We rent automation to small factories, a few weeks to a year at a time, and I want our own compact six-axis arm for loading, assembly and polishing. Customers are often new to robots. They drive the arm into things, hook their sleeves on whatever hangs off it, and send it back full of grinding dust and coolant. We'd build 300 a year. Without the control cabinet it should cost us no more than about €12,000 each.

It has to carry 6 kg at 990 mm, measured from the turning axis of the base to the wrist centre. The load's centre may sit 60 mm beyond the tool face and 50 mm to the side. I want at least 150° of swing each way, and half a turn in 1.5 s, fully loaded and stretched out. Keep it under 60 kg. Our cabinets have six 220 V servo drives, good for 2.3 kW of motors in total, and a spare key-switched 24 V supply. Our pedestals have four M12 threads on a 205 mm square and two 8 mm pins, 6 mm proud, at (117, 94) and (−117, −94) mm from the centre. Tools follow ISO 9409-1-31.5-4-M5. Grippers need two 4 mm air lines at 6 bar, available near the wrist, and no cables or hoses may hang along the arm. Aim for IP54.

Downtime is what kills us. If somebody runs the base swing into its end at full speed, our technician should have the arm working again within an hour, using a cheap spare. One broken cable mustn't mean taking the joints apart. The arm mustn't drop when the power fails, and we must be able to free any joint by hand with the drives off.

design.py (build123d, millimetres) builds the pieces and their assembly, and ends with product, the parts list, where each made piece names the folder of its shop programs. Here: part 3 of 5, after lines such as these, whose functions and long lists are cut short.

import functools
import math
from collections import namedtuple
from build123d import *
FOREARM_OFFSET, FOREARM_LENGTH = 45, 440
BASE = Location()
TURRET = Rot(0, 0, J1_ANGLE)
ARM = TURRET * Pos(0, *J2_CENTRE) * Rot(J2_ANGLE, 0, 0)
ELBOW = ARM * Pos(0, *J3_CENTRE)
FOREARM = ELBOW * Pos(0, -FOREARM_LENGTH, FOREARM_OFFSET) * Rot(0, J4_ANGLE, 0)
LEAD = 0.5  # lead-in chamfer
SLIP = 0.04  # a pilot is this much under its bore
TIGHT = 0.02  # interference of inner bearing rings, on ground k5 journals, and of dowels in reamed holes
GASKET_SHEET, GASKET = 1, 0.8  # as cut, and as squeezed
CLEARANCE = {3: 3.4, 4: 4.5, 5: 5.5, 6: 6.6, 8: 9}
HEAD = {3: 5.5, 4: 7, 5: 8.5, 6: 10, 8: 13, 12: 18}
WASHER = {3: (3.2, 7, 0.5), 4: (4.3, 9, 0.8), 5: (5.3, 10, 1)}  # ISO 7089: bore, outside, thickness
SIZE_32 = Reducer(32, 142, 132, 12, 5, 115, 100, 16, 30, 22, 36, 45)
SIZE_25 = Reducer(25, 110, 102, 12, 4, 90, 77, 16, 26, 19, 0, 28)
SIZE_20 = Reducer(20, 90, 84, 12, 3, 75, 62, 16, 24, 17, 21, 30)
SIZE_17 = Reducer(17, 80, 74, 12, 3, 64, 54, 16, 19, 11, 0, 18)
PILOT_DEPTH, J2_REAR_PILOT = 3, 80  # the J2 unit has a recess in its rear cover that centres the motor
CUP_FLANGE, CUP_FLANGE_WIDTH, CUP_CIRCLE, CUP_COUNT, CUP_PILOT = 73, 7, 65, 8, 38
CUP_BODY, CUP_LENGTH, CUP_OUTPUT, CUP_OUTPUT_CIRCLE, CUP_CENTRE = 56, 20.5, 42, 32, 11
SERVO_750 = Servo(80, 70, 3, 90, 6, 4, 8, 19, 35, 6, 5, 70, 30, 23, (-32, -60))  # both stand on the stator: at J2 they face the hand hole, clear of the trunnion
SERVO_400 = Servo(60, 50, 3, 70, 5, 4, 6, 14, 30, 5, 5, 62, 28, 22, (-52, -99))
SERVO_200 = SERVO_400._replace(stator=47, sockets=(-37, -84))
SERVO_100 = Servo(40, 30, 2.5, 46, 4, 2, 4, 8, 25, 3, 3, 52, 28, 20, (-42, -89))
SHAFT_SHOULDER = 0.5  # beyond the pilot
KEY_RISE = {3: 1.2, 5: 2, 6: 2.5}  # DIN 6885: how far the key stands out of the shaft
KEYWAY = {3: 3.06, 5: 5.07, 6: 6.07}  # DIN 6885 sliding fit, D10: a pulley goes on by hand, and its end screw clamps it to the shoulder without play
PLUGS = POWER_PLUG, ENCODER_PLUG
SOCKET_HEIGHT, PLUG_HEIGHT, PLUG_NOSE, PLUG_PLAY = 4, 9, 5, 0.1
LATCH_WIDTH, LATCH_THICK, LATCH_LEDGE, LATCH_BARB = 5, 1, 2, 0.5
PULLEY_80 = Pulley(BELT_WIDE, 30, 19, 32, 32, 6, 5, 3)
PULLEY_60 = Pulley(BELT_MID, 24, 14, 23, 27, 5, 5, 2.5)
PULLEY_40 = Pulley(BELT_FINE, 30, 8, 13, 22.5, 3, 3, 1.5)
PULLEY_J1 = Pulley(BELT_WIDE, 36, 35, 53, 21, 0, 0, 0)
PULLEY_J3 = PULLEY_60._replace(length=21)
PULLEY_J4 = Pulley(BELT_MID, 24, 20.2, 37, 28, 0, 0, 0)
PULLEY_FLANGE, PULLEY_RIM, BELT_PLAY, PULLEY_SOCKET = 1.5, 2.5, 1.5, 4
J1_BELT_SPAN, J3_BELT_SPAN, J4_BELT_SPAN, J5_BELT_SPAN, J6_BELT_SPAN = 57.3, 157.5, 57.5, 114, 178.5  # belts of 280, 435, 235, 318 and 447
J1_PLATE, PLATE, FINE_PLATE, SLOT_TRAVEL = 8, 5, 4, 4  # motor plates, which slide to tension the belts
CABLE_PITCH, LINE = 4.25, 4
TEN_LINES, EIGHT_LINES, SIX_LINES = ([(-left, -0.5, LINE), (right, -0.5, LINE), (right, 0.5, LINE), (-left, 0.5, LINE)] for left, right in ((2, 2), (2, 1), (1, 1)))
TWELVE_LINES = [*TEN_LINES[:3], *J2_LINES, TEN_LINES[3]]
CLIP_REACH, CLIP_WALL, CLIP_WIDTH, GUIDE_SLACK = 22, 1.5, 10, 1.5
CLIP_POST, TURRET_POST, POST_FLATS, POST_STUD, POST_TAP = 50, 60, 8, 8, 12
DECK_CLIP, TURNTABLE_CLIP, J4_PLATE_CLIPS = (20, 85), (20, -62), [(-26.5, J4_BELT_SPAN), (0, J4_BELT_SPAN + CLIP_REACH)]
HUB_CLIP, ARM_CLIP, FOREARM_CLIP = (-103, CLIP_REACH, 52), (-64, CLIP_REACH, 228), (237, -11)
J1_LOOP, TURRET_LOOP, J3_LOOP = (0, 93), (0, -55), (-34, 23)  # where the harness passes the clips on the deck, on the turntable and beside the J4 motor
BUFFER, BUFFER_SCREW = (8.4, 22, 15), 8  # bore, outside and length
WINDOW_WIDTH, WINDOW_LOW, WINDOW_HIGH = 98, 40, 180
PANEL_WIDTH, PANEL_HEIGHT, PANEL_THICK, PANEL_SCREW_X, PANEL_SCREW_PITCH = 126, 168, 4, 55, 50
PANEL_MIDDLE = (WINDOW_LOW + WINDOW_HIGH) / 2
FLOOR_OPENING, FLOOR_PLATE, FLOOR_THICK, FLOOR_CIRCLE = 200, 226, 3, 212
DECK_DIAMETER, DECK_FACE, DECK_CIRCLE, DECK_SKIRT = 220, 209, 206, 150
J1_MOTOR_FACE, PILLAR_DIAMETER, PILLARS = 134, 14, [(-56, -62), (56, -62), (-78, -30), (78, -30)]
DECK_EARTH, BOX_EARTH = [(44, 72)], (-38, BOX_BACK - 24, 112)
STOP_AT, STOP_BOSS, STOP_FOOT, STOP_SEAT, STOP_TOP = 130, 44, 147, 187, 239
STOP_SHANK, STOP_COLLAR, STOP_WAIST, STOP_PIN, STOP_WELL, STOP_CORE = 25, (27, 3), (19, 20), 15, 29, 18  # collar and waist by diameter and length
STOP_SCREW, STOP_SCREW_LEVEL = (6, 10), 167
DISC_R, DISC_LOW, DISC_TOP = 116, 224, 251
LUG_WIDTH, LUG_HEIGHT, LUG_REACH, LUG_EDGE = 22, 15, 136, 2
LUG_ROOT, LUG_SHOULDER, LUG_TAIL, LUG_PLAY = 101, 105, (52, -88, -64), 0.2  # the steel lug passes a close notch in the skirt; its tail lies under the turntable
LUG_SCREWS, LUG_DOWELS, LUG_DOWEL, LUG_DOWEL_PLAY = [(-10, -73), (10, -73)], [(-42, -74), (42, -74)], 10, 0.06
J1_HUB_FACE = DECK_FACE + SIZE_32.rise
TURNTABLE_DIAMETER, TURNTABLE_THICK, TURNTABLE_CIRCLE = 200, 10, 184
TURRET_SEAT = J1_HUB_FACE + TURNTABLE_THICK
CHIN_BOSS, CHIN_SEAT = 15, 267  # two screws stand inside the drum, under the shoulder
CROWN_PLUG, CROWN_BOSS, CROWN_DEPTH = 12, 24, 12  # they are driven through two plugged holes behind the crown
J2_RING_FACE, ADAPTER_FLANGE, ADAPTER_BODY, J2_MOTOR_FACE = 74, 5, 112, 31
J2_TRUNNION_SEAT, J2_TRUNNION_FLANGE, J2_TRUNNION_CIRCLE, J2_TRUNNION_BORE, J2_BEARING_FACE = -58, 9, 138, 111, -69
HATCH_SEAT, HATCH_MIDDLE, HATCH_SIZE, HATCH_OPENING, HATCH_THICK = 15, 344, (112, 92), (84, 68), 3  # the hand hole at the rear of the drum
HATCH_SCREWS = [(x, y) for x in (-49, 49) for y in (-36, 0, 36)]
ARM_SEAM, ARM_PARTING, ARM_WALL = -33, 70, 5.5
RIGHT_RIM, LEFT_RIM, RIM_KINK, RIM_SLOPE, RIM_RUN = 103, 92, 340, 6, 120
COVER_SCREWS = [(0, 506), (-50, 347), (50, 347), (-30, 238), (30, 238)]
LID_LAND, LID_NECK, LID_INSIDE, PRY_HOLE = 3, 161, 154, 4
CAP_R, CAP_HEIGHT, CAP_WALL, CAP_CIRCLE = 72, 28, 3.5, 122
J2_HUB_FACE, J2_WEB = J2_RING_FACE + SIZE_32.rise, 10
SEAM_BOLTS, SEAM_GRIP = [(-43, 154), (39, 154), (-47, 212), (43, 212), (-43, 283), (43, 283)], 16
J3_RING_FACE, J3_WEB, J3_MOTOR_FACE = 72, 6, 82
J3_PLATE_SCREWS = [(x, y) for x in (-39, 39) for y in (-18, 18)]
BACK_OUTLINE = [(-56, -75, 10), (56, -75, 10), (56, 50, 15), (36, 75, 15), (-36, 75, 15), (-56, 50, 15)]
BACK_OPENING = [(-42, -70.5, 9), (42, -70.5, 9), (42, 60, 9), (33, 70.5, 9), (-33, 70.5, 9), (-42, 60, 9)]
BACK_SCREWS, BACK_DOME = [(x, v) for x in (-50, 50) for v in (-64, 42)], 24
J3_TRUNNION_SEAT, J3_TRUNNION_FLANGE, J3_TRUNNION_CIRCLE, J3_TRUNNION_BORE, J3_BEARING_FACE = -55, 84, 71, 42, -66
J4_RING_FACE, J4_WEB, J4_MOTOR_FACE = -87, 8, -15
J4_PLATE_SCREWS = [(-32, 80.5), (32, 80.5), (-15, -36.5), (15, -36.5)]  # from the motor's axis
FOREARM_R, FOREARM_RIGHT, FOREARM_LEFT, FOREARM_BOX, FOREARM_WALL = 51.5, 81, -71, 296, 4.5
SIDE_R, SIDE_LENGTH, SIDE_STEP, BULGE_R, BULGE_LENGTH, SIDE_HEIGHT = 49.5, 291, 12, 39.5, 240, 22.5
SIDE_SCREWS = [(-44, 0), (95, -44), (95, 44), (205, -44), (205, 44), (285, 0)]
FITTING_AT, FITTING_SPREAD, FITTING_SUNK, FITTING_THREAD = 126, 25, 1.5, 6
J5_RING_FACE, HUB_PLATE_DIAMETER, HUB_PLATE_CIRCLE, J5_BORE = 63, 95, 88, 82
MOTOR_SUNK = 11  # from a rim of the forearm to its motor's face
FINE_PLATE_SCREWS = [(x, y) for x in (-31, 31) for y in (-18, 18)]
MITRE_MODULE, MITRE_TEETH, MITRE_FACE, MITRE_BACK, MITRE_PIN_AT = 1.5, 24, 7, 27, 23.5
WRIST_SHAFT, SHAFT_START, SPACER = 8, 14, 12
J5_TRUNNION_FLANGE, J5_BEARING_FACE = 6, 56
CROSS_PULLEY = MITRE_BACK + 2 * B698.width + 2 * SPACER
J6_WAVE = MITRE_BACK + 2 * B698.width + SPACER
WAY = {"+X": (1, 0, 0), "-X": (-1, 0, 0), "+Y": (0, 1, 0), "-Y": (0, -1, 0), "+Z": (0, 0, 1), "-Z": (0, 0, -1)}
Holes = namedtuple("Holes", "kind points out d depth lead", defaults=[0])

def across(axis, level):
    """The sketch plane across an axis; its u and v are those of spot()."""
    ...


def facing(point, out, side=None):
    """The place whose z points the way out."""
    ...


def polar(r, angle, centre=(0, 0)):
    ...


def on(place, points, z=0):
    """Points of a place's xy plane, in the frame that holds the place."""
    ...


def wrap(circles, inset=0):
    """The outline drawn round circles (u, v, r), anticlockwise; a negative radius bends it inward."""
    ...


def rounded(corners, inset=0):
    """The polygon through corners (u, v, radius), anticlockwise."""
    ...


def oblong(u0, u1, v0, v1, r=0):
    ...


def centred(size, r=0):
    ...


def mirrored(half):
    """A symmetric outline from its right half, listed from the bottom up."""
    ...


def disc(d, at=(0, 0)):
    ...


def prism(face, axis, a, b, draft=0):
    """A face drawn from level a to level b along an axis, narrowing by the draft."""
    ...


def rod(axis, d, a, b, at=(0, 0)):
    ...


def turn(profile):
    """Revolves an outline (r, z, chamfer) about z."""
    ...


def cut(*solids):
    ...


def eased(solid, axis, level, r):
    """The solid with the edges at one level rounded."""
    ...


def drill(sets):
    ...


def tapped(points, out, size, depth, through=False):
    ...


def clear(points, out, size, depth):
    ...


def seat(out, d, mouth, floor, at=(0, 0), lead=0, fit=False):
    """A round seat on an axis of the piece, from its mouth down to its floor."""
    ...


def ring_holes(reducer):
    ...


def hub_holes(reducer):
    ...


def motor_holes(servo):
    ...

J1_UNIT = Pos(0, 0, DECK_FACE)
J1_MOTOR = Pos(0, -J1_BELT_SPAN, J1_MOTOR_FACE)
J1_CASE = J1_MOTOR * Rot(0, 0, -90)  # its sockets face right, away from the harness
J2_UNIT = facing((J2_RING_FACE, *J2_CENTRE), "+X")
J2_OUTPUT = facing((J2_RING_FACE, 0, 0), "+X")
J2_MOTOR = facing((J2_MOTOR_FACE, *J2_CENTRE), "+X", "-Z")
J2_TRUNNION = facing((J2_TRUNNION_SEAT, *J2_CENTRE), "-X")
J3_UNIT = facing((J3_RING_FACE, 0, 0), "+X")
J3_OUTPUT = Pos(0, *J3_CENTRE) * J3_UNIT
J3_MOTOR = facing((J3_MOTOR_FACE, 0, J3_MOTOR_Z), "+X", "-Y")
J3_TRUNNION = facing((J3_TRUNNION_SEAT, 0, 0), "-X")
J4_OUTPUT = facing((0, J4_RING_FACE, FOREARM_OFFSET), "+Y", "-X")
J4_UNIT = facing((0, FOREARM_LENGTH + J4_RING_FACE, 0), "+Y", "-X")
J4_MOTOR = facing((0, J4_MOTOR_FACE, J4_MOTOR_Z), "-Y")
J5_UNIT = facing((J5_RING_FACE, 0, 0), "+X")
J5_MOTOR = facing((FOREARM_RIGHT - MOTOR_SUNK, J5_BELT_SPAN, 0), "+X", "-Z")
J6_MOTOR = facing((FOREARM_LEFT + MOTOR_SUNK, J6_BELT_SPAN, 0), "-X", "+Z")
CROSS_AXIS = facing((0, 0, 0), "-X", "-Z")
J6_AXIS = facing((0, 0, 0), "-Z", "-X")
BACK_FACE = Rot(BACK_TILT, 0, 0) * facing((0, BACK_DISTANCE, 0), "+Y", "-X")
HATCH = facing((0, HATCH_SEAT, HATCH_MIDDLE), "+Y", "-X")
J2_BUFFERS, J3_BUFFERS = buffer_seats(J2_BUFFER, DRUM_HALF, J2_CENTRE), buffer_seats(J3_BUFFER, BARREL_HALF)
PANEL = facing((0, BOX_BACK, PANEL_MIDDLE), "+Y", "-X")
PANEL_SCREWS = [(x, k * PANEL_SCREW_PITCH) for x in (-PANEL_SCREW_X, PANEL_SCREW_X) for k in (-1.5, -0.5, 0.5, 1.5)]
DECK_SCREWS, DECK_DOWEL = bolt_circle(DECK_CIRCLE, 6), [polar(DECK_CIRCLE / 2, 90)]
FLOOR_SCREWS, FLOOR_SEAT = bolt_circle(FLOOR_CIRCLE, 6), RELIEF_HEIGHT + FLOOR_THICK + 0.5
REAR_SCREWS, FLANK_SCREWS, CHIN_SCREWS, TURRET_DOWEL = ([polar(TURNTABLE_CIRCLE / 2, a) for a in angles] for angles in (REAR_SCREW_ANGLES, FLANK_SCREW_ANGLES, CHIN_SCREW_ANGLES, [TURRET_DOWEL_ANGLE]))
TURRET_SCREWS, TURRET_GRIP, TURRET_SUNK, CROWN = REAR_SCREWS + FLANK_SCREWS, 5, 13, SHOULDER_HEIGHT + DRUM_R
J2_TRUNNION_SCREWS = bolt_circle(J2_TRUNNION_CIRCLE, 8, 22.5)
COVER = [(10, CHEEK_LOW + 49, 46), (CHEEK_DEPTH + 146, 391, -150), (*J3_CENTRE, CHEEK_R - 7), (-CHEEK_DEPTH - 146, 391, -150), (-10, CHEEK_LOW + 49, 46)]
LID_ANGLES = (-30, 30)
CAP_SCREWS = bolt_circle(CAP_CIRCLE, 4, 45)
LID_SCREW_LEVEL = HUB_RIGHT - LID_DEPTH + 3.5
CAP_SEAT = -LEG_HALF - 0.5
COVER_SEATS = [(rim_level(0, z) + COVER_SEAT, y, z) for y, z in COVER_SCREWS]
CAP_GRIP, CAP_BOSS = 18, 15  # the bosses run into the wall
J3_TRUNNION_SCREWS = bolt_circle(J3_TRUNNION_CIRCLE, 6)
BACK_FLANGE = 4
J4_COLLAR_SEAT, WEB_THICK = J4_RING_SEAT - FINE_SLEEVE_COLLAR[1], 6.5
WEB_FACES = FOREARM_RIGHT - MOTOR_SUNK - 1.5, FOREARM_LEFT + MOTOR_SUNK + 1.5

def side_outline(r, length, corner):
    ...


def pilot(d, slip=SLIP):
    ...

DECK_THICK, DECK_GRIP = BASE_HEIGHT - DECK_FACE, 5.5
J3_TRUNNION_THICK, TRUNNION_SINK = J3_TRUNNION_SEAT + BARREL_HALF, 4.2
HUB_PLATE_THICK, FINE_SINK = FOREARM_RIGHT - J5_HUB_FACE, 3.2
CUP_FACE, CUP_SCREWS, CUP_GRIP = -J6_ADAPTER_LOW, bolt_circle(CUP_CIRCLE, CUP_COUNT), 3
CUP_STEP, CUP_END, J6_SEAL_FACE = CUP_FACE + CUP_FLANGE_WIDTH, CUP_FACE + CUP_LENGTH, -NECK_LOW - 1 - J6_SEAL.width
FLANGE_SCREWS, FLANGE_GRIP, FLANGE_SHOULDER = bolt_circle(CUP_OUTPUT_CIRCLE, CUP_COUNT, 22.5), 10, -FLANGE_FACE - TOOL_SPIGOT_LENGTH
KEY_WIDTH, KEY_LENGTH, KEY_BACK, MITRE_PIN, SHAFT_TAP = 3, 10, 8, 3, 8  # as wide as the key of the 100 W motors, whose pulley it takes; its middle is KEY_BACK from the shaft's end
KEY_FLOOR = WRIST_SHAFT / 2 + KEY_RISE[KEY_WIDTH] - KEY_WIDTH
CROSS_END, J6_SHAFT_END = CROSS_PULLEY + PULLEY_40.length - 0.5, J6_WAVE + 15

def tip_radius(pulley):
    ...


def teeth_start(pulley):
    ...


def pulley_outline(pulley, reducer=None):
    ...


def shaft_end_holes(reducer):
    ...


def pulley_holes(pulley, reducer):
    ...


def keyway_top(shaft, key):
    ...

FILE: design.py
def tooth_gap(pulley):
    """A groove on +x: a round root, flared flanks, and a radius into each tip."""
    belt, tip = pulley.belt, tip_radius(pulley)
    angle = math.degrees(math.asin((belt.root + belt.crest + belt.flare) / (tip - belt.crest)))
    tips = [[(*polar(tip - belt.crest, side * angle), -belt.crest), (*polar(tip + 0.01, side * (angle + 0.5)), 0), (*polar(tip + belt.root, side * angle), 0)] for side in (-1, 1)]
    return wrap([(tip - belt.depth + belt.root, 0, belt.root), *tips[0], *tips[1][::-1]])


def toothed_pulley(pulley, reducer=None):
    with BuildPart() as wheel:
        turn(pulley_outline(pulley, reducer))
        with BuildSketch(across("Z", teeth_start(pulley))):
            with PolarLocations(0, pulley.teeth):
                add(tooth_gap(pulley))
        extrude(amount=pulley.length, mode=Mode.SUBTRACT)
        if reducer:
            drill(pulley_holes(pulley, reducer))
        else:
            cut(prism(oblong(0, keyway_top(pulley.bore, pulley.key), -KEYWAY[pulley.key] / 2, KEYWAY[pulley.key] / 2), "Z", 0, pulley.length))
    return wheel.part


def make_pulley_80():
    return toothed_pulley(PULLEY_80)


def make_pulley_60():
    return toothed_pulley(PULLEY_60)


def make_pulley_40():
    return toothed_pulley(PULLEY_40)


def make_j1_pulley():
    return toothed_pulley(PULLEY_J1, SIZE_32)


def make_j3_pulley():
    return toothed_pulley(PULLEY_J3)


def make_j4_pulley():
    return toothed_pulley(PULLEY_J4, SIZE_20)


# ================================================================ Pieces cut from sheet
def flat_piece(outline, thickness, rounds=(), slots=(), windows=(), holes=()):
    """rounds: (diameter, centres); slots: (width, centres), along y."""
    with BuildPart() as piece:
        with BuildSketch():
            add(outline)
            for window in windows:
                add(window, mode=Mode.SUBTRACT)
            for d, centres in rounds:
                with Locations(*centres):
                    Circle(d / 2, mode=Mode.SUBTRACT)
            for width, centres in slots:
                with Locations(*centres):
                    SlotCenterToCenter(SLOT_TRAVEL, width, rotation=90, mode=Mode.SUBTRACT)
        extrude(amount=thickness)
        drill(holes)
    return piece.part


def end_washer(pulley, flange=True):
    return flat_piece(disc(2 * round(tip_radius(pulley) + PULLEY_RIM) if flange else pulley.hub), pulley.washer, [(CLEARANCE[pulley.tip], [(0, 0)])])


def make_end_washer_80():
    return end_washer(PULLEY_80, flange=False)


def make_j4_end_washer():
    return end_washer(PULLEY_60, flange=False)


def make_end_washer_60():
    return end_washer(PULLEY_60)


def make_end_washer_40():
    return end_washer(PULLEY_40)


def motor_taps(servo, thickness, more=()):
    return [tapped(on(Pos(0, 0, thickness), [*motor_holes(servo), *more]), "+Z", servo.screw, thickness, through=True)]


def motor_plate(outline, servo, thickness, screw, screws, windows=(), more=()):
    return flat_piece(outline, thickness, [(servo.pilot + 0.3, [(0, 0)])], [(screw + 0.8, screws)], windows, motor_taps(servo, thickness, more))


J1_PLATE_SCREWS = [(x, y + J1_BELT_SPAN) for x, y in PILLARS]
J4_PLATE_WINDOW = (-21, 21, 33, 72, 8)  # for the harness, and to see and pluck the belt


def make_j1_motor_plate():
    corner = motor_holes(SERVO_750)[0][0]
    x, y = DECK_SCREWS[-1]
    right = [(corner, -corner, 7.5), (x, y + J1_BELT_SPAN, -11.5), (*J1_PLATE_SCREWS[1], 11), (*J1_PLATE_SCREWS[3], 11), (corner, corner, 9)]
    return motor_plate(wrap([*mirrored(right), (0, 0, SERVO_750.pilot / 2 + J1_PLATE)]), SERVO_750, J1_PLATE, 5, J1_PLATE_SCREWS)


def make_j3_motor_plate():
    return motor_plate(oblong(-46.5, 46.5, -32, 32, 12), SERVO_400, PLATE, 4, J3_PLATE_SCREWS)


def make_j4_motor_plate():
    outline = rounded(mirrored([(21, -44, 5), (32, -31, 8), (32, 69, 4), (38.5, 76, 4), (38.5, 88.5, 7)]))
    return motor_plate(outline, SERVO_200, PLATE, 4, J4_PLATE_SCREWS, [oblong(*J4_PLATE_WINDOW)], J4_PLATE_CLIPS)


def make_wrist_motor_plate():
    return motor_plate(oblong(-38, 38, -27, 27, 6), SERVO_100, FINE_PLATE, 4, FINE_PLATE_SCREWS)


LUG_THIN = J1_HUB_FACE - DISC_LOW
LUG_HOLES = [tapped(on(Pos(0, 0, LUG_THIN), LUG_SCREWS), "+Z", 6, LUG_THIN, through=True), Holes("ream through", on(Pos(0, 0, LUG_THIN), LUG_DOWELS), "+Z", LUG_DOWEL + LUG_DOWEL_PLAY, LUG_THIN)]


def lug_outline(stock=0):
    half, front, rear = LUG_TAIL
    return rounded(mirrored([(LUG_WIDTH / 2 + stock, -LUG_REACH - stock, LUG_EDGE), (LUG_WIDTH / 2 + stock, -LUG_SHOULDER - stock, 4), (half, front - stock, 6), (half, rear, 6)]))


def make_stop_lug():  # a piece of its own, of steel, since a cast lug would break off
    """z = 0 is its underside, and x and y are those of the turret."""
    with BuildPart() as lug:
        with BuildSketch():
            add(lug_outline())
        extrude(amount=LUG_THIN)
        with BuildSketch():
            add(oblong(-LUG_WIDTH / 2, LUG_WIDTH / 2, -LUG_REACH, -LUG_ROOT) & lug_outline())
        extrude(amount=LUG_HEIGHT)
        add(prism(rounded([(-LUG_REACH, 0, LUG_EDGE), (0, 0, 0), (0, LUG_HEIGHT, 0), (-LUG_REACH, LUG_HEIGHT, LUG_EDGE)]), "X", -DISC_R, DISC_R), mode=Mode.INTERSECT)
        drill(LUG_HOLES)
    return lug.part


SINK = 6.72  # ISO 10642 M3
FLOOR_HOLES = [Holes("sink", on(Pos(0, 0, FLOOR_THICK), FLOOR_SCREWS), "+Z", SINK, SINK / 2)]


def make_floor_plate():
    return flat_piece(disc(FLOOR_PLATE), FLOOR_THICK, [(CLEARANCE[3], FLOOR_SCREWS)], holes=FLOOR_HOLES)


# The connectors are mounted from the inside, so that the harness comes off the plate whole when the J1 belt is changed.
CONNECTORS, CONNECTOR_SHELL, CONNECTOR_SQUARE, CONNECTOR_FLANGE = [(-24, 45), (24, 45)], 35, 31.75, (39.7, 3)  # the flange of MIL-DTL-26482, shell 22
CONNECTOR_SCREWS = [(x + i * CONNECTOR_SQUARE / 2, y + k * CONNECTOR_SQUARE / 2) for x, y in CONNECTORS for i in (-1, 1) for k in (-1, 1)]
PANEL_FITTINGS, BUTTONS, BUTTON_THREAD = [(-10, 6), (10, 6)], [(16 * (k - 2.5), -8) for k in range(6)], 8
EARTH_BAR, EARTH_BAR_AT, EARTH_WAYS, EARTH_BAR_HOLES = (88, 8, 8), (0, 18), [(7.5 * (k - 4), 0) for k in range(9)], [(-39, 0), (39, 0)]
EARTH_BAR_SCREWS = [(x + EARTH_BAR_AT[0], y + EARTH_BAR_AT[1]) for x, y in EARTH_BAR_HOLES]
BOARD_SIZE, BOARD_THICK, BOARD_AT, BOARD_HOLE, STANDOFF = (88, 50), 1.6, (0, -42), 3.2, (4.2, 12)
BOARD_HOLES = [(i * (BOARD_SIZE[0] / 2 - 4.5), k * (BOARD_SIZE[1] / 2 - 4.5)) for i in (-1, 1) for k in (-1, 1)]
BOARD_HEADERS, HEADER_HEIGHT = [(14.5, -16), (12, 19), (-10, 19), (12, -1.5)], 7  # cabinet, brakes, encoders' cell, release buttons
CELL_HOLDER, CELL_PEGS = (-25, -19), (10.4, 27.4)  # the holder's plus pin, and its two pegs from there
STANDOFFS = [(x + BOARD_AT[0], y + BOARD_AT[1]) for x, y in BOARD_HOLES]
NOTICE, NOTICE_THICK, NOTICE_SCREWS = (-42, 42, -58, -26, 2), 1, [(-37, -42), (37, -42)]  # below the buttons; x and y are those of the connector plate
PANEL_HOLES = [
    *[tapped(on(Pos(0, 0, PANEL_THICK), points), "+Z", size, PANEL_THICK, through=True) for size, points in ((FITTING_THREAD, PANEL_FITTINGS), (4, EARTH_BAR_SCREWS), (3, NOTICE_SCREWS))],
    Holes("drill", on(Pos(0, 0, PANEL_THICK), STANDOFFS), "+Z", STANDOFF[0], PANEL_THICK),
    clear(on(Pos(0, 0, PANEL_THICK), CONNECTOR_SCREWS), "+Z", 3, PANEL_THICK),
]
PANEL_OUTLINE = (-PANEL_WIDTH / 2, PANEL_WIDTH / 2, -PANEL_HEIGHT / 2, PANEL_HEIGHT / 2, 6)


def make_connector_plate():
    return flat_piece(oblong(*PANEL_OUTLINE), PANEL_THICK, [(CONNECTOR_SHELL + 0.5, CONNECTORS), (BUTTON_THREAD + 0.2, BUTTONS), (CLEARANCE[4], PANEL_SCREWS)], holes=PANEL_HOLES)


def make_turret_cover():
    return flat_piece(centred(HATCH_SIZE, 6), HATCH_THICK, [(CLEARANCE[4], HATCH_SCREWS)])


def make_notice():  # its engraved words are left off
    return flat_piece(oblong(*NOTICE), NOTICE_THICK, [(CLEARANCE[3], NOTICE_SCREWS)])


def make_board():
    return flat_piece(centred(BOARD_SIZE), BOARD_THICK, [(BOARD_HOLE, BOARD_HOLES + [(CELL_HOLDER[0], CELL_HOLDER[1] + y) for y in CELL_PEGS])])


def gasket(outline, window, screw, screws):
    """A band with a land round each screw."""
    lands = [disc(CLEARANCE[screw] + 9, at) for at in screws]
    return flat_piece(outline, GASKET_SHEET, [(CLEARANCE[screw], screws)], windows=[max((window - lands).faces(), key=lambda f: f.area)])


def make_panel_gasket():
    return gasket(oblong(*PANEL_OUTLINE), oblong(-WINDOW_WIDTH / 2, WINDOW_WIDTH / 2, WINDOW_LOW - PANEL_MIDDLE, WINDOW_HIGH - PANEL_MIDDLE, 10), 4, PANEL_SCREWS)


def make_turret_gasket():
    return gasket(centred(HATCH_SIZE, 6), centred(HATCH_OPENING, 12), 4, HATCH_SCREWS)


def make_cap_gasket():
    return gasket(disc(2 * CAP_R), disc(2 * CAP_R - 15), 4, CAP_SCREWS)


def make_back_gasket():
    return gasket(rounded(BACK_OUTLINE), rounded(BACK_OPENING), 4, BACK_SCREWS)


def make_wrist_gasket():
    return gasket(wrap(side_outline(SIDE_R + 0.5, SIDE_LENGTH + 0.5, 16)), wrap(side_outline(SIDE_R - 4.5, SIDE_LENGTH - 4.5, 12)), 3, SIDE_SCREWS)


def elbow_gasket_flat():
    def unfolded(z):
        return z if z > RIM_KINK else RIM_KINK - (RIM_KINK - z) / math.cos(math.radians(RIM_SLOPE))

    outline = [(y, unfolded(z), r) for y, z, r in COVER]
    return gasket(wrap(outline), wrap(outline, 5.5), 4, [(y, unfolded(z)) for y, z in COVER_SCREWS])


def make_elbow_gasket():
    """It follows the kink of its seat; x = 0 is its underside."""
    upright, kink = across("X", 0) * elbow_gasket_flat(), Axis((0, 0, RIM_KINK), WAY["+Y"])
    with BuildPart() as band:
        add(upright.rotate(kink, RIM_SLOPE).split(across("Z", RIM_KINK), Keep.BOTTOM))
        add(upright.split(across("Z", RIM_KINK), Keep.TOP))
    return band.part


def make_screw(standard, size, length):
    r, tip, head = size / 2, 0.12 * size, {"ISO4762": HEAD[size] / 2, "ISO7380": 0.95 * size, "ISO10642": 1.12 * size, "ISO4026": size / 2}[standard]
    top = {"ISO4762": [(r, 0), (head, 0), (head, size, size / 10), (0, size)], "ISO7380": [(r, 0), (head, 0), (head, 0.08 * size), (0.86 * size, 0.22 * size), (0.38 * size, 0.55 * size), (0, 0.55 * size)],
           "ISO10642": [(r, r - head), (head, 0), (0, 0)], "ISO4026": [(r, 0), (0, 0)]}[standard]
    with BuildPart() as screw:
        turn([(0, -length), (r, -length, tip), *top])
        with BuildSketch(across("Z", top[-1][1])):
            RegularPolygon({"ISO4762": 0.4, "ISO4026": 0.25}.get(standard, 0.3) * size, 6, major_radius=False)
        extrude(amount=-0.5 * size, mode=Mode.SUBTRACT)
    return screw.part


def make_ring(bore, outside, width):  # a seal is drawn at the sizes of its seat, without its lip and interference
    """Washers, lip seals, bushes and ring terminals."""
    with BuildPart() as ring:
        with BuildSketch():
            Circle(outside / 2)
            Circle(bore / 2, mode=Mode.SUBTRACT)
        extrude(amount=width)
    return ring.part


def raceway(bearing, play=0):
    """The outside of the inner ring, with the groove in which the balls hold the rings together."""
    section, w = (bearing.outside - bearing.bore) / 2, bearing.width
    land = bearing.bore / 2 + 0.32 * section + play
    return [(land, 6 * play), (land, 0.3 * w + play), (land - 0.1 * section, 0.4 * w + play), (land - 0.1 * section, 0.6 * w - play), (land, 0.7 * w - play), (land, w - 6 * play)]


def make_inner_ring(bearing):
    with BuildPart() as ring:
        turn([(bearing.bore / 2, bearing.width), (bearing.bore / 2, 0), *raceway(bearing)])
    return ring.part


def make_outer_ring(bearing):
    """With its balls and seals."""
    edge, w = (bearing.outside - 0.32 * (bearing.outside - bearing.bore)) / 2, bearing.width
    with BuildPart() as ring:
        turn([(edge, 0.3), (edge, 0), (bearing.outside / 2, 0), (bearing.outside / 2, w), (edge, w), (edge, w - 0.3), *raceway(bearing, 0.05)[::-1]])
    return ring.part


def make_dowel(d, length):
    with BuildPart() as dowel:
        turn([(0, 0), (d / 2, 0, d / 10), (d / 2, length, d / 10), (0, length)])
    return dowel.part


def make_key():
    with BuildPart() as key:
        with BuildSketch(across("X", KEY_FLOOR)):
            SlotOverall(KEY_LENGTH, KEY_WIDTH, rotation=90)
        extrude(amount=KEY_WIDTH)
    return key.part


def make_post(length):
    with BuildPart() as post:
        with BuildSketch():
            RegularPolygon(POST_FLATS / 2, 6, major_radius=False)
        extrude(amount=length)
        add(rod("Z", 5, length, length + POST_STUD))
        cut(rod("Z", 5, 0, POST_TAP))
    return post.part


CLIP_LUG, CLIP_RISE = 2 * CLIP_WALL, (CABLE_PITCH + LINE) / 2 + CLIP_WALL


def bundle(lines, grown):
    """The outline round lines of the harness."""
    return wrap([(column * CABLE_PITCH, row * CABLE_PITCH, d / 2 + grown) for column, row, d in lines])


def make_clip(clip):  # the strap's lock is left off
    """z = 0 is the face that its lug is screwed to."""
    loop = clip.seat.inverse() * clip.loop
    with BuildPart() as tie:
        with BuildSketch():
            add(wrap([(0, 0, CLIP_WIDTH / 2), (loop.position.X, loop.position.Y, CLIP_WIDTH / 2 - 1)]))
        extrude(amount=CLIP_LUG)
        add(loop * prism(bundle(clip.lines, clip.slack + CLIP_WALL), "Z", -CLIP_WIDTH / 2, CLIP_WIDTH / 2))
        cut(loop * prism(bundle(clip.lines, clip.slack), "Z", -CLIP_REACH, CLIP_REACH))
        drill([clear([(0, 0, CLIP_LUG)], "+Z", 5, CLIP_LUG)])
    return tie.part


BUTTON_BODY, BUTTON_BACK, BUTTON_TAGS, BUTTON_PITCH, BUTTON_NUT = 14, 19, (-2, 2), 0.75, (13, 4)


def make_button():
    with BuildPart() as button:
        turn([(0, -BUTTON_BODY), (BUTTON_THREAD / 2, -BUTTON_BODY), (BUTTON_THREAD / 2, 0), (5.5, 0), (5.5, 2, 0.5), (3, 2), (3, 3.5, 0.5), (0, 3.5)])
        add([prism(oblong(x - 0.3, x + 0.3, -1, 1), "Z", -BUTTON_BODY, -BUTTON_BACK) for x in BUTTON_TAGS])
    return button.part


def make_button_nut():
    with BuildPart() as nut:
        with BuildSketch():
            RegularPolygon(BUTTON_NUT[0] / 2, 6, major_radius=False)
            Circle(BUTTON_THREAD / 2, mode=Mode.SUBTRACT)
        extrude(amount=BUTTON_NUT[1])
    return nut.part


def make_earth_bar():
    """Each way takes one conductor, under a screw of its own."""
    _, wide, high = EARTH_BAR
    with BuildPart() as bar:
        with BuildSketch():
            Rectangle(*EARTH_BAR[:2])
            with Locations(*EARTH_WAYS, *EARTH_BAR_HOLES):
                Circle(CLEARANCE[4] / 2, mode=Mode.SUBTRACT)
        extrude(amount=high)
        add([rod("Y", 5, -wide / 2, -wide / 2 - 2.5, (x, high / 2)) for x, _ in EARTH_WAYS])
    return bar.part


FITTING_STUD, FITTING_BARB = 6, 5


def make_air_fitting():
    with BuildPart() as fitting:
        with BuildSketch():
            RegularPolygon(5, 6, major_radius=False)
        extrude(amount=6)
        r, end = FITTING_THREAD / 2, -FITTING_STUD - FITTING_BARB
        turn([(0, end), (1.5, end), (1.5, -FITTING_STUD), (r, -FITTING_STUD), (r, 6), (4.8, 6), (4.8, 9), (3.8, 9), (3.8, 11), (5.5, 11), (5.5, 14, 0.5), (0, 14)])
        cut(rod("Z", 4, 1, 14), rod("Z", 2, end, 1))
    return fitting.part


CONNECTOR_BACK = 16


def make_connector():
    width, thick = CONNECTOR_FLANGE
    with BuildPart() as connector:
        with BuildSketch():
            RectangleRounded(width, width, 4)
            with GridLocations(CONNECTOR_SQUARE, CONNECTOR_SQUARE, 2, 2):
                Circle(3 / 2, mode=Mode.SUBTRACT)
        extrude(amount=thick)
        turn([(0, -CONNECTOR_BACK), (CONNECTOR_SHELL / 2, -CONNECTOR_BACK, 1), (CONNECTOR_SHELL / 2, 20, 1), (CONNECTOR_SHELL / 2 - 2, 20), (CONNECTOR_SHELL / 2 - 2, 8), (0, 8)])
        add(prism(oblong(-1.5, 1.5, CONNECTOR_SHELL / 2 - 3.5, CONNECTOR_SHELL / 2 - 1.5), "Z", 8, 18))  # its key
        with Locations((0, 0, 11)):
            with HexLocations(2.1, 5, 4):
                Cylinder(0.7, 6)
    return connector.part


def make_belt(wheel, driver, span):  # its teeth are left off
    """The back of a belt round its wheel, at the origin, and its motor's pulley, at +y."""
    circles = [(0, 0, tip_radius(wheel)), (0, span, tip_radius(driver))]
    with BuildPart() as belt:
        with BuildSketch():
            add(wrap(circles, -wheel.belt.back))
            add(wrap(circles), mode=Mode.SUBTRACT)
        extrude(amount=wheel.belt.width)
    return belt.part


# A servo motor: z = 0 is its mounting face, the shaft points to +z, and the sockets stand on +y.
def shoulder_of(servo):
    return servo.pilot_height + SHAFT_SHOULDER


def servo_section(servo):
    corner = servo.circle / 2 - HEAD[servo.screw] / 2 - 0.7
    return (oblong(-servo.frame / 2, servo.frame / 2, -servo.frame / 2, servo.frame / 2) & Rot(0, 0, 45) * oblong(-corner, corner, -corner, corner)).face()


def plug_places(servo):
    return [facing((0, servo.frame / 2 + SOCKET_HEIGHT, level), "+Y") for level in servo.sockets]


def chambers(plug, play=0):
    """The two noses of a plug, or with their play the hollows of its socket."""
    return [prism(Pos(middle, 0) * centred([count * plug.pitch + 2 * play for count in (columns, 2)], 0.6), "Z", -PLUG_NOSE - 3 * play, 0) for middle, columns in plug.chambers]


def contacts(plug, d, low, high):
    return [rod("Z", d, low, high, (middle + (k - (columns - 1) / 2) * plug.pitch, side * plug.pitch / 2)) for middle, columns in plug.chambers for k in range(columns) for side in (-1, 1)]


def sockets(servo, low, high):
    """Those between two levels of a motor, each with its pins and the ledge for its latch."""
    for plug, place, level in zip(PLUGS, plug_places(servo), servo.sockets):
        if low < level < high:
            end = plug.length / 2
            add(place * prism(centred((plug.length, plug.width), 1.5), "Z", -0.16 * servo.frame - SOCKET_HEIGHT, 0))
            cut([place * hollow for hollow in chambers(plug, PLUG_PLAY)], place * prism(oblong(end - 2 * LATCH_BARB, end, -LATCH_WIDTH / 2 - 0.5, LATCH_WIDTH / 2 + 0.5), "Z", -SOCKET_HEIGHT, PLUG_PLAY - LATCH_LEDGE))
            add([place * pin for pin in contacts(plug, plug.contact - 2 * PLUG_PLAY, -PLUG_NOSE - 1, -1)])


def make_plug(size):
    end, tip = size.length / 2, 0.5 - SOCKET_HEIGHT
    arm = end + LATCH_BARB
    with BuildPart() as plug:
        add(eased(prism(centred((size.length, size.width), 1.5), "Z", 0, PLUG_HEIGHT), "Z", PLUG_HEIGHT, 1))
        add(chambers(size))
        cut(contacts(size, size.contact, -PLUG_NOSE, 0))
        with BuildSketch(across("Y", LATCH_WIDTH / 2)):  # the latch, with its barb and a lip for the finger
            Polygon((end - 1, PLUG_HEIGHT - 2.5), (arm, PLUG_HEIGHT - 2.5), (arm, -LATCH_LEDGE), (end - LATCH_BARB, -LATCH_LEDGE), (arm, tip), (arm + LATCH_THICK, tip), (arm + LATCH_THICK, 0), (arm + 2.5, 0), (arm + 2.5, 1),
                    (arm + LATCH_THICK, 1), (arm + LATCH_THICK, PLUG_HEIGHT - 1), (end - 1, PLUG_HEIGHT - 1), align=None)
        extrude(amount=LATCH_WIDTH)
    return plug.part


def make_stator(servo):
    neck = servo.shaft + 4
    with BuildPart() as stator:
        with BuildSketch():
            Rectangle(servo.frame, servo.frame)
            Circle(servo.circle / 2 + servo.screw + 1, mode=Mode.INTERSECT)
            with Locations(*motor_holes(servo)):
                Circle(CLEARANCE[servo.screw] / 2, mode=Mode.SUBTRACT)
        extrude(amount=-servo.flange)
        add(prism(servo_section(servo), "Z", -servo.flange, -servo.stator))
        add(rod("Z", servo.pilot - SLIP, 0, servo.pilot_height))
        sockets(servo, -servo.stator, 0)
        cut(rod("Z", neck + 0.1, -servo.stator, servo.pilot_height), rod("Z", 0.5 * servo.frame + 1, 5 - servo.stator, -servo.flange - 4))
    return stator.part


def keyed_end(shaft, key, tip, shoulder, end):
    """A shaft end with its key and its tapped centre."""
    add(rod("Z", shaft - TIGHT, shoulder, end))
    add(prism(oblong(shaft / 4, shaft / 2 + KEY_RISE[key], TIGHT - key / 2, key / 2 - TIGHT), "Z", shoulder + 4, end - 2))
    cut(rod("Z", tip, end - 3 * tip, end))


def make_rotor(servo):
    tail = -servo.stator - servo.brake
    with BuildPart() as rotor:
        add(rod("Z", servo.shaft + 4, tail - 8, shoulder_of(servo)))
        add(rod("Z", 0.5 * servo.frame, 5.1 - servo.stator, -servo.flange - 4.1))  # magnets
        add(rod("Z", 0.7 * servo.frame, tail + 5, tail + 8))  # brake disc
        add(rod("Z", 0.5 * servo.frame, tail - 9, tail - 8))  # code disc
        keyed_end(servo.shaft, servo.key, servo.tip, shoulder_of(servo), servo.shaft_length)
    return rotor.part


def make_brake(servo):
    tail = -servo.stator - servo.brake
    with BuildPart() as brake:
        add(prism(servo_section(servo), "Z", -servo.stator, tail))
        cut(rod("Z", servo.shaft + 5, tail, -servo.stator), rod("Z", 0.7 * servo.frame + 2, tail + 4.8, tail + 8.2))
    return brake.part


def encoder_radius(servo):
    return 0.43 * servo.frame


def make_encoder(servo):
    tail = -servo.stator - servo.brake
    with BuildPart() as encoder:
        turn([(0, tail - servo.encoder), (encoder_radius(servo), tail - servo.encoder, 3), (encoder_radius(servo), tail), (0.33 * servo.frame, tail), (0.33 * servo.frame, tail - 12), (0, tail - 12)])
        sockets(servo, tail - servo.encoder, tail)
    return encoder.part


# A hat-type reducer: z = 0 is the face of the outer ring from which the hub rises.
HUB_TAP = {3: 8, 4: 10, 5: 12}


def flex_radius(reducer):
    return round(1.27 * reducer.size, 1)


def make_flexspline(reducer, rear_pilot=0):
    """With the outer ring of the crossed roller bearing and the rear cover."""
    w, flex, shaft = reducer.width, flex_radius(reducer), reducer.shaft / 2 + 0.05
    back = [(reducer.bore / 2, -w + 2), (reducer.bore / 2, -w)] if reducer is SIZE_20 else [(shaft, -w)]
    with BuildPart() as ring:
        turn([(pilot(reducer.outer), -w, LEAD), (pilot(reducer.outer), 0, LEAD), (reducer.hub / 2 + 0.03, 0), (reducer.hub / 2 + 0.03, 5 - w), (flex, 5 - w), (flex, reducer.rise - 6), (flex - 0.8, reducer.rise - 6), (flex - 0.8, 5 - w), (shaft, 5 - w),
              *[(shaft, -w + 2)] * (reducer is SIZE_20), *back])
        drill([clear(on(Pos(), ring_holes(reducer)), "+Z", reducer.screw, w)])
        if rear_pilot:
            drill([seat("-Z", rear_pilot, -w, PILOT_DEPTH - w)])
    return ring.part


def make_circular_spline(reducer):
    """With the inner ring of the crossed roller bearing and the front cover."""
    w, h, flex, shaft = reducer.width, reducer.rise, flex_radius(reducer), reducer.shaft / 2 + 0.05
    front = [(shaft, h - 2), (reducer.bore / 2, h - 2), (reducer.bore / 2, h)] if reducer is SIZE_32 else [(shaft, h)]
    with BuildPart() as hub:
        turn([(flex + 0.2, 5.1 - w), (pilot(reducer.hub), 5.1 - w), (pilot(reducer.hub), h, LEAD), *front[::-1], (shaft, h - 5), (flex + 0.2, h - 5)])
        cut([rod("Z", reducer.screw, h - HUB_TAP[reducer.screw], h, at) for at in hub_holes(reducer)])
    return hub.part


def wave_body(reducer, low, high):
    """The shaft, and the cam with its thin ball bearing."""
    add(rod("Z", reducer.shaft - SLIP, low, high))
    add(rod("Z", 2 * flex_radius(reducer) - 1.8, reducer.rise - 5.1 - 0.4 * reducer.size, reducer.rise - 5.1))


J1_SHAFT_END, J4_SHAFT_END, SHAFT_END_TAP = -SIZE_32.width - 6, SIZE_20.rise + 11, 9
J2_WAVE_START, J2_WAVE_WALL = J2_MOTOR_FACE + shoulder_of(SERVO_750) - J2_RING_FACE, J2_MOTOR_FACE + SERVO_750.shaft_length + 0.5 - J2_RING_FACE
J3_SHOULDER, J5_SHOULDER = J3_MOTOR_FACE + shoulder_of(SERVO_400) + PULLEY_60.length - PULLEY_J3.length - J3_RING_FACE, FOREARM_RIGHT - MOTOR_SUNK + shoulder_of(SERVO_100) - J5_RING_FACE
J3_SHAFT_END, J5_SHAFT_END = J3_SHOULDER + PULLEY_J3.length - 0.5, J5_SHOULDER + PULLEY_40.length - 0.5
WAVE_WALL = 2


def make_j1_wave():
    with BuildPart() as wave:
        wave_body(SIZE_32, J1_SHAFT_END, SIZE_32.rise - 2.2)
        cut(rod("Z", SIZE_32.bore, J1_SHAFT_END, SIZE_32.rise), [rod("Z", 3, J1_SHAFT_END, J1_SHAFT_END + SHAFT_END_TAP, at) for at in shaft_end_holes(SIZE_32)])
    return wave.part


def keyed_bore(shaft, key, low, high):
    return [rod("Z", shaft, low, high), prism(oblong(0, keyway_top(shaft, key), -key / 2, key / 2), "Z", low, high)]


def make_j2_wave():
    with BuildPart() as wave:
        wave_body(SIZE_32, J2_WAVE_START, SIZE_32.rise - 2.2)
        cut(keyed_bore(SERVO_750.shaft, SERVO_750.key, J2_WAVE_START, J2_WAVE_WALL), rod("Z", CLEARANCE[5], J2_WAVE_START, 0), rod("Z", 26, J2_WAVE_WALL + WAVE_WALL, SIZE_32.rise))
    return wave.part


def solid_wave(reducer, pulley, shoulder, end):
    with BuildPart() as wave:
        wave_body(reducer, -reducer.width + 0.5, shoulder)
        cut(rod("Z", pulley.hub + 1, shoulder, end))
        keyed_end(pulley.bore, pulley.key, pulley.tip, shoulder, end)
    return wave.part


def make_j3_wave():
    return solid_wave(SIZE_25, PULLEY_J3, J3_SHOULDER, J3_SHAFT_END)


def make_j4_wave():
    with BuildPart() as wave:
        wave_body(SIZE_20, 2.2 - SIZE_20.width, J4_SHAFT_END)
        cut(rod("Z", SIZE_20.bore, -SIZE_20.width, J4_SHAFT_END), [rod("Z", 3, J4_SHAFT_END - SHAFT_END_TAP, J4_SHAFT_END, at) for at in shaft_end_holes(SIZE_20)])
    return wave.part


def make_j5_wave():
    return solid_wave(SIZE_17, PULLEY_40, J5_SHOULDER, J5_SHAFT_END)


# The cup-type reducer of J6, drawn from the wrist centre outward.
CUP_FLEX, CUP_TAP = 17.8, 7


def make_j6_circular_spline():
    """With the outer ring of the crossed roller bearing."""
    with BuildPart() as body:
        turn([(CUP_FLEX - 0.5, CUP_FACE - PILOT_DEPTH), (pilot(CUP_PILOT), CUP_FACE - PILOT_DEPTH, 0.3), (pilot(CUP_PILOT), CUP_FACE), (pilot(CUP_FLANGE), CUP_FACE), (pilot(CUP_FLANGE), CUP_STEP, LEAD), (CUP_BODY / 2, CUP_STEP), (CUP_BODY / 2, CUP_END - 0.5, LEAD),
              (CUP_OUTPUT / 2 + 0.05, CUP_END - 0.5), (CUP_OUTPUT / 2 + 0.05, CUP_END - 8.6), (CUP_FLEX + 0.2, CUP_END - 8.6), (CUP_FLEX + 0.2, CUP_FACE - 0.5), (CUP_FLEX - 0.5, CUP_FACE - 0.5)])
        drill([clear(on(Pos(0, 0, CUP_STEP), CUP_SCREWS), "+Z", 3, CUP_FLANGE_WIDTH)])
    return body.part


def make_j6_flexspline():
    """With the inner ring of the crossed roller bearing."""
    with BuildPart() as output:
        turn([(CUP_FLEX - 0.8, CUP_FACE), (CUP_FLEX, CUP_FACE), (CUP_FLEX, CUP_END - 8.5), (CUP_OUTPUT / 2, CUP_END - 8.5), (CUP_OUTPUT / 2, CUP_END), (CUP_CENTRE / 2, CUP_END, LEAD), (CUP_CENTRE / 2, CUP_END - 7), (CUP_FLEX - 4, CUP_END - 7), (CUP_FLEX - 4, CUP_END - 8.5), (CUP_FLEX - 0.8, CUP_END - 8.5)])
        cut([rod("Z", 3, CUP_END - CUP_TAP, CUP_END, at) for at in FLANGE_SCREWS])
    return output.part


J6_WAVE_END = J6_SHAFT_END + 0.3 + WAVE_WALL


def make_j6_wave():
    with BuildPart() as wave:
        turn([(0, J6_WAVE), (6.5, J6_WAVE), (6.5, CUP_FACE), (CUP_FLEX - 0.9, CUP_FACE), (CUP_FLEX - 0.9, CUP_STEP), (6.5, CUP_STEP), (6.5, J6_WAVE_END), (0, J6_WAVE_END)])
        cut(keyed_bore(WRIST_SHAFT, KEY_WIDTH, J6_WAVE, J6_WAVE_END - WAVE_WALL), rod("Z", CLEARANCE[3], J6_WAVE, J6_WAVE_END))
    return wave.part


MITRE_HUB, MITRE_BACKLASH = 20, 0.15


def make_mitre_gear():  # its seller drills the soft hub for the pin
    """The apex is the origin; the spiral teeth are drawn straight"""
    m, half = MITRE_MODULE, math.sqrt(0.5)
    pitch = m * MITRE_TEETH / 2
    cone = pitch / half
    base = cone * math.cos(math.radians(20))

    def involute(r):
        angle = math.acos(min(base / r, 1))
        return math.tan(angle) - angle

    def on_cone(height, along=1):
        return along * (pitch + height * half), along * (pitch - height * half)

    def flank_point(height, tooth, side, z):
        r, level = on_cone(height)
        width = (math.pi * m / 2 - MITRE_BACKLASH) / (2 * cone) + involute(cone) - involute(cone + height)
        return Vector(*polar(r * z / level, 360 * tooth / MITRE_TEETH + side * math.degrees(width * (cone + height) / r)), z)

    def section(z):
        edges = []
        for k in range(MITRE_TEETH):
            rise, fall = ([flank_point(h, k, side, z) for h in (-1.25 * m, 0, 1.05 * m)] for side in (-1, 1))
            edges += [Edge.make_three_point_arc(*rise), Edge.make_line(rise[2], fall[2]), Edge.make_three_point_arc(*fall[::-1]), Edge.make_line(fall[0], flank_point(-1.25 * m, k + 1, -1, z))]
        return Wire(edges)

    toe = 1 - MITRE_FACE / cone
    back, dish = on_cone(-2.5 * m), on_cone(-2.5 * m, toe)
    with BuildPart() as gear:
        turn([(0, dish[1]), dish, on_cone(m, toe), on_cone(m), back, (MITRE_HUB / 2, back[1]), (0, back[1])])
        add(Solid.make_loft([section(0.5 * pitch), section(1.3 * pitch)], ruled=True), mode=Mode.INTERSECT)
        turn([(0, back[1]), (MITRE_HUB / 2, back[1]), (MITRE_HUB / 2, MITRE_BACK - 0.5), (5.7, MITRE_BACK - 0.5), (5.7, MITRE_BACK), (0, MITRE_BACK)])
        cut(rod("Z", WRIST_SHAFT, 0, MITRE_BACK), rod("X", MITRE_PIN, -MITRE_HUB, MITRE_HUB, (0, MITRE_PIN_AT)))
    return gear.part


# ================================================================ Where the small pieces sit
def at_pulley(motor, servo):
    return motor * Pos(0, 0, shoulder_of(servo))


def belt_place(pulley_place, pulley, span):
    """From the driven wheel's axis toward the motor; span is signed along the motor's y."""
    return pulley_place * Pos(0, span, teeth_start(pulley) + BELT_PLAY / 2) * Rot(0, 0, 180 * (span > 0))

J1_DRIVER, J3_DRIVER, J4_DRIVER = at_pulley(J1_CASE, SERVO_750), at_pulley(J3_MOTOR, SERVO_400), at_pulley(J4_MOTOR, SERVO_200)
J5_DRIVER, J6_DRIVER = at_pulley(J5_MOTOR, SERVO_100), at_pulley(J6_MOTOR, SERVO_100)
J1_WHEEL = J1_UNIT * facing((0, 0, J1_SHAFT_END + PULLEY_SOCKET), "-Z")
J3_WHEEL, J5_WHEEL = J3_OUTPUT * Pos(0, 0, J3_SHOULDER), J5_UNIT * Pos(0, 0, J5_SHOULDER)
J4_WHEEL, J6_WHEEL = J4_OUTPUT * Pos(0, 0, J4_SHAFT_END - PULLEY_SOCKET), CROSS_AXIS * Pos(0, 0, CROSS_PULLEY)
J6_INPUT = J6_AXIS * Rot(0, 0, 180 / MITRE_TEETH)  # a gap faces the cross shaft's tooth
TURNTABLE_AT = Pos(0, 0, J1_HUB_FACE)
J2_CARRIER, J3_CARRIER = J2_TRUNNION * Pos(0, 0, J2_TRUNNION_SEAT - J2_BEARING_FACE), J3_TRUNNION * Pos(0, 0, J3_TRUNNION_SEAT - J3_BEARING_FACE)
J5_CARRIER = CROSS_AXIS * Pos(0, 0, J5_BEARING_FACE)
PANEL_AT, HATCH_AT, BACK_COVER_AT = (place * Pos(0, 0, GASKET) for place in (PANEL, HATCH, BACK_FACE))
PANEL_FACE = PANEL_AT * Pos(0, 0, PANEL_THICK)
BOARD_PLACE = PANEL_FACE * Pos(*BOARD_AT, -STANDOFF[1]) * Rot(0, 180, 0)
CONNECTOR_SEAT, EARTH_BAR_PLACE = PANEL_AT * Pos(0, 0, -CONNECTOR_FLANGE[1]), PANEL_AT * facing((*EARTH_BAR_AT, 0), "-Z", "-X")
EARTH_POINTS = [facing(BOX_EARTH, "+Y"), facing((*DECK_EARTH[0], DECK_FACE), "-Z")]
FLOOR_AT = facing((0, 0, FLOOR_SEAT), "-Z")
CAP_AT = facing((CAP_SEAT - GASKET, 0, 0), "-X")
ELBOW_COVERS = [Pos(RIGHT_RIM + GASKET, 0, 0), Pos(-LEFT_RIM - GASKET, 0, 0) * Rot(0, 0, 180)]
WRIST_COVERS = [Pos(FOREARM_RIGHT + GASKET, 0, 0), Pos(FOREARM_LEFT - GASKET, 0, 0) * Rot(0, 180, 0)]
SQUEEZED = (GASKET + GASKET_SHEET) / 2  # from a cover's rim to the far side of its gasket
PLATE_WASHER, TERMINAL = WASHER[4][2], (4.3, 9, 2)
# Each clip: its body, the face that it is screwed to, the middle of its strap (z along the harness, x along its rows), its lines, and the slack of the one that only guides them.
Clip = namedtuple("Clip", "body seat loop lines slack", defaults=[0])
J3_SIDE_POST, J4_SIDE_POST = (J4_MOTOR * facing((*at, -CLIP_POST), "-Z") for at in J4_PLATE_CLIPS)
ELBOW_LOOPS, FOREARM_WEB = J4_MOTOR_FACE + CLIP_POST + CLIP_WIDTH / 2, WEB_FACES[1] + WEB_THICK
CLIPS = {
    "Base": Clip("base", facing((*DECK_CLIP, DECK_FACE - CLIP_POST), "-Z"), facing((*J1_LOOP, DECK_FACE - CLIP_POST - CLIP_WIDTH / 2), "-Z"), TWELVE_LINES),
    "Turret": Clip("turret", Pos(*TURNTABLE_CLIP, TURRET_SEAT + TURRET_POST), facing((*TURRET_LOOP, TURRET_SEAT + TURRET_POST + CLIP_RISE), "-Y"), TWELVE_LINES),
    "Hub": Clip("upper arm", facing(HUB_CLIP, "-X"), facing((HUB_CLIP[0] - CLIP_LUG + CLIP_RISE + GUIDE_SLACK, 0, HUB_CLIP[2]), "+Z", "-Y"), TEN_LINES, GUIDE_SLACK),
    "Upper arm": Clip("upper arm", facing(ARM_CLIP, "+X"), facing((ARM_CLIP[0] + CLIP_RISE, 0, ARM_CLIP[2]), "+Z", "-Y"), TEN_LINES),
    "J3": Clip("elbow", J3_SIDE_POST, facing((J3_LOOP[0], ELBOW_LOOPS, J3_LOOP[1]), "+Y", "+Z"), EIGHT_LINES),
    "Elbow": Clip("elbow", J4_SIDE_POST, facing((0, ELBOW_LOOPS, FOREARM_OFFSET), "-Y", "+Z"), SIX_LINES),
    "Forearm": Clip("forearm", facing((FOREARM_WEB, *FOREARM_CLIP), "+X"), facing((FOREARM_WEB + CLIP_RISE, FOREARM_CLIP[0], FOREARM_CLIP[1] - CLIP_REACH), "+Y", "+Z"), SIX_LINES),
}
LINKS = {"base": BASE, "turret": TURRET, "upper arm": ARM, "elbow": ELBOW, "forearm": FOREARM}
CLIP_AT = {name: LINKS[clip.body] * clip.seat for name, clip in CLIPS.items()}
MOTORS = {"J1": (BASE, J1_CASE, SERVO_750), "J2": (TURRET, J2_MOTOR, SERVO_750), "J3": (ARM, J3_MOTOR, SERVO_400), "J4": (ELBOW, J4_MOTOR, SERVO_200), "J5": (FOREARM, J5_MOTOR, SERVO_100), "J6": (FOREARM, J6_MOTOR, SERVO_100)}

# All screws and studs go in with medium threadlocker, which also seals the through holes, but for the earth screws, which bite on bare metal; machined joints without a gasket get a liquid one.
# Each set of screws: its body, its standard, size and length
Screws = namedtuple("Screws", "body standard size length places")


def screws(body, size, length, place, points, z, way="+Z", standard="ISO4762"):
    return Screws(body, standard, size, length, [place * facing((x, y, z), way) for x, y in points])


def end_screw(body, place, pulley):
    return screws(body, pulley.tip, {5: 12, 3: 8}[pulley.tip], place, [(0, 0)], pulley.length + pulley.washer, standard="ISO7380")


def motor_screws(body, axis, length):
    link, place, servo = MOTORS[axis]
    return screws(body, servo.screw, length, link * place, motor_holes(servo), -servo.flange, "-Z")


SCREWS = {
    "Deck screw": screws("base", 6, 16, J1_UNIT, DECK_SCREWS, DECK_GRIP),
    "J1 ring screw": screws("base", 5, 40, J1_UNIT, ring_holes(SIZE_32), -SIZE_32.width, "-Z"),
    "J1 pulley screw": screws("J1 input", 3, 25, J1_WHEEL, shaft_end_holes(SIZE_32), PULLEY_J1.length),
    "J1 motor screw": motor_screws("base", "J1", 16),
    "Pillar screw": screws("base", 5, 16, J1_UNIT, PILLARS, DECK_GRIP),
    "J1 plate screw": screws("base", 5, 20, J1_MOTOR, J1_PLATE_SCREWS, -WASHER[5][2], "-Z"),
    "J1 driver screw": end_screw("J1 rotor", J1_DRIVER, PULLEY_80),
    "Floor screw": screws("base", 3, 10, FLOOR_AT, FLOOR_SCREWS, FLOOR_THICK, standard="ISO10642"),
    "Panel screw": screws("base", 4, 12, PANEL_FACE, PANEL_SCREWS, 0, standard="ISO7380"),
    "Connector screw": screws("base", 3, 8, PANEL_FACE, CONNECTOR_SCREWS, 0),
    "Earth bar screw": screws("base", 4, 12, EARTH_BAR_PLACE, EARTH_BAR_HOLES, EARTH_BAR[2]),
    "Earth screw": screws("base", 4, 8, EARTH_POINTS[0], [(0, 0)], TERMINAL[2]),
    "Deck earth screw": screws("base", 4, 8, EARTH_POINTS[1], [(0, 0)], TERMINAL[2]),
    "Board screw": screws("base", 3, 8, BOARD_PLACE, BOARD_HOLES, BOARD_THICK),
    "Notice screw": screws("base", 3, 6, PANEL_FACE, NOTICE_SCREWS, NOTICE_THICK, standard="ISO7380"),
    "Stop screw": Screws("base", "ISO4026", *STOP_SCREW, [facing((0, STOP_AT + pilot(STOP_SHANK) + STOP_SCREW[1], STOP_SCREW_LEVEL), "+Y")]),
    "Lug screw": screws("turret", 6, 16, TURRET * TURNTABLE_AT, LUG_SCREWS, TURNTABLE_THICK),
    "J1 hub screw": screws("turret", 5, 20, TURRET * TURNTABLE_AT, hub_holes(SIZE_32), TURNTABLE_THICK),
    "Turret screw": screws("turret", 6, 14, TURRET, TURRET_SCREWS, TURRET_SEAT + TURRET_GRIP),
    "Chin screw": screws("turret", 6, 35, TURRET, CHIN_SCREWS, CHIN_SEAT),
    "Crown plug": screws("turret", CROWN_PLUG, 10, TURRET, CHIN_SCREWS, CROWN - 1.5, standard="ISO4026"),
    "Turret cover screw": screws("turret", 4, 10, TURRET * HATCH_AT, HATCH_SCREWS, HATCH_THICK, standard="ISO7380"),
    "J2 buffer screw": Screws("turret", "ISO4762", BUFFER_SCREW, 25, [TURRET * place * Pos(0, 0, BUFFER[2]) for place in J2_BUFFERS]),
    "J2 motor screw": motor_screws("turret", "J2", 20),
    "J2 wave screw": screws("J2 rotor", 5, 12, TURRET * J2_UNIT, [(0, 0)], J2_WAVE_WALL + WAVE_WALL),
    "J2 ring screw": screws("turret", 5, 45, TURRET * J2_UNIT, ring_holes(SIZE_32), 0),
    "J2 trunnion screw": screws("turret", 4, 12, TURRET * J2_TRUNNION, J2_TRUNNION_SCREWS, J2_TRUNNION_FLANGE - TRUNNION_SINK),
    "J2 hub screw": screws("upper arm", 5, 20, ARM * J2_OUTPUT, hub_holes(SIZE_32), SIZE_32.rise + J2_WEB + WASHER[5][2]),
    "Lid screw": Screws("upper arm", "ISO4026", 4, 6, [ARM * facing((LID_SCREW_LEVEL, *polar(LID_NECK / 2 + 6, a)), (0, *polar(1, a)), "+X") for a in LID_ANGLES]),
    "Seam bolt": Screws("upper arm", "ISO4762", 6, 30, [ARM * facing((ARM_SEAM - SEAM_GRIP, *at), "-X") for at in SEAM_BOLTS]),
    "Cap screw": screws("upper arm", 4, 25, ARM * CAP_AT, CAP_SCREWS, CAP_GRIP),
    "J3 motor screw": motor_screws("upper arm", "J3", 12),
    "J3 plate screw": screws("upper arm", 4, 12, ARM * J3_MOTOR, J3_PLATE_SCREWS, PLATE + PLATE_WASHER),
    "J3 driver screw": end_screw("J3 rotor", ARM * J3_DRIVER, PULLEY_60),
    "J3 wheel screw": end_screw("J3 input", ARM * J3_WHEEL, PULLEY_J3),
    "J3 hub screw": screws("upper arm", 4, 14, ARM * J3_OUTPUT, hub_holes(SIZE_25), SIZE_25.rise + J3_WEB),
    "Right elbow screw": Screws("upper arm", "ISO4762", 4, 12, [ARM * ELBOW_COVERS[0] * facing(at, "+X") for at in COVER_SEATS]),
    "Left elbow screw": Screws("upper arm", "ISO4762", 4, 12, [ARM * ELBOW_COVERS[1] * facing(at, "+X") for at in COVER_SEATS]),
    "J3 ring screw": screws("elbow", 4, 35, ELBOW * J3_UNIT, ring_holes(SIZE_25), 0),
    "J3 trunnion screw": screws("elbow", 4, 10, ELBOW * J3_TRUNNION, J3_TRUNNION_SCREWS, J3_TRUNNION_THICK - TRUNNION_SINK),
    "J3 buffer screw": Screws("elbow", "ISO4762", BUFFER_SCREW, 25, [ELBOW * place * Pos(0, 0, BUFFER[2]) for place in J3_BUFFERS]),
    "J4 hub screw": screws("elbow", 3, 14, ELBOW * J4_OUTPUT, hub_holes(SIZE_20), SIZE_20.rise + J4_WEB),
    "J4 pulley screw": screws("J4 input", 3, 30, ELBOW * J4_WHEEL, shaft_end_holes(SIZE_20), PULLEY_J4.length),
    "J4 motor screw": motor_screws("elbow", "J4", 12),
    "J4 plate screw": screws("elbow", 4, 12, ELBOW * J4_MOTOR, J4_PLATE_SCREWS, -PLATE_WASHER, "-Z"),
    "J4 driver screw": end_screw("J4 rotor", ELBOW * J4_DRIVER, PULLEY_60),
    "Back screw": screws("elbow", 4, 12, ELBOW * BACK_COVER_AT, BACK_SCREWS, BACK_FLANGE, standard="ISO7380"),
    "J4 ring screw": screws("forearm", 3, 35, FOREARM * J4_UNIT, ring_holes(SIZE_20), 0),
    "J5 hub screw": screws("forearm", 3, 10, FOREARM * J5_UNIT, hub_holes(SIZE_17), SIZE_17.rise + HUB_PLATE_THICK - FINE_SINK),
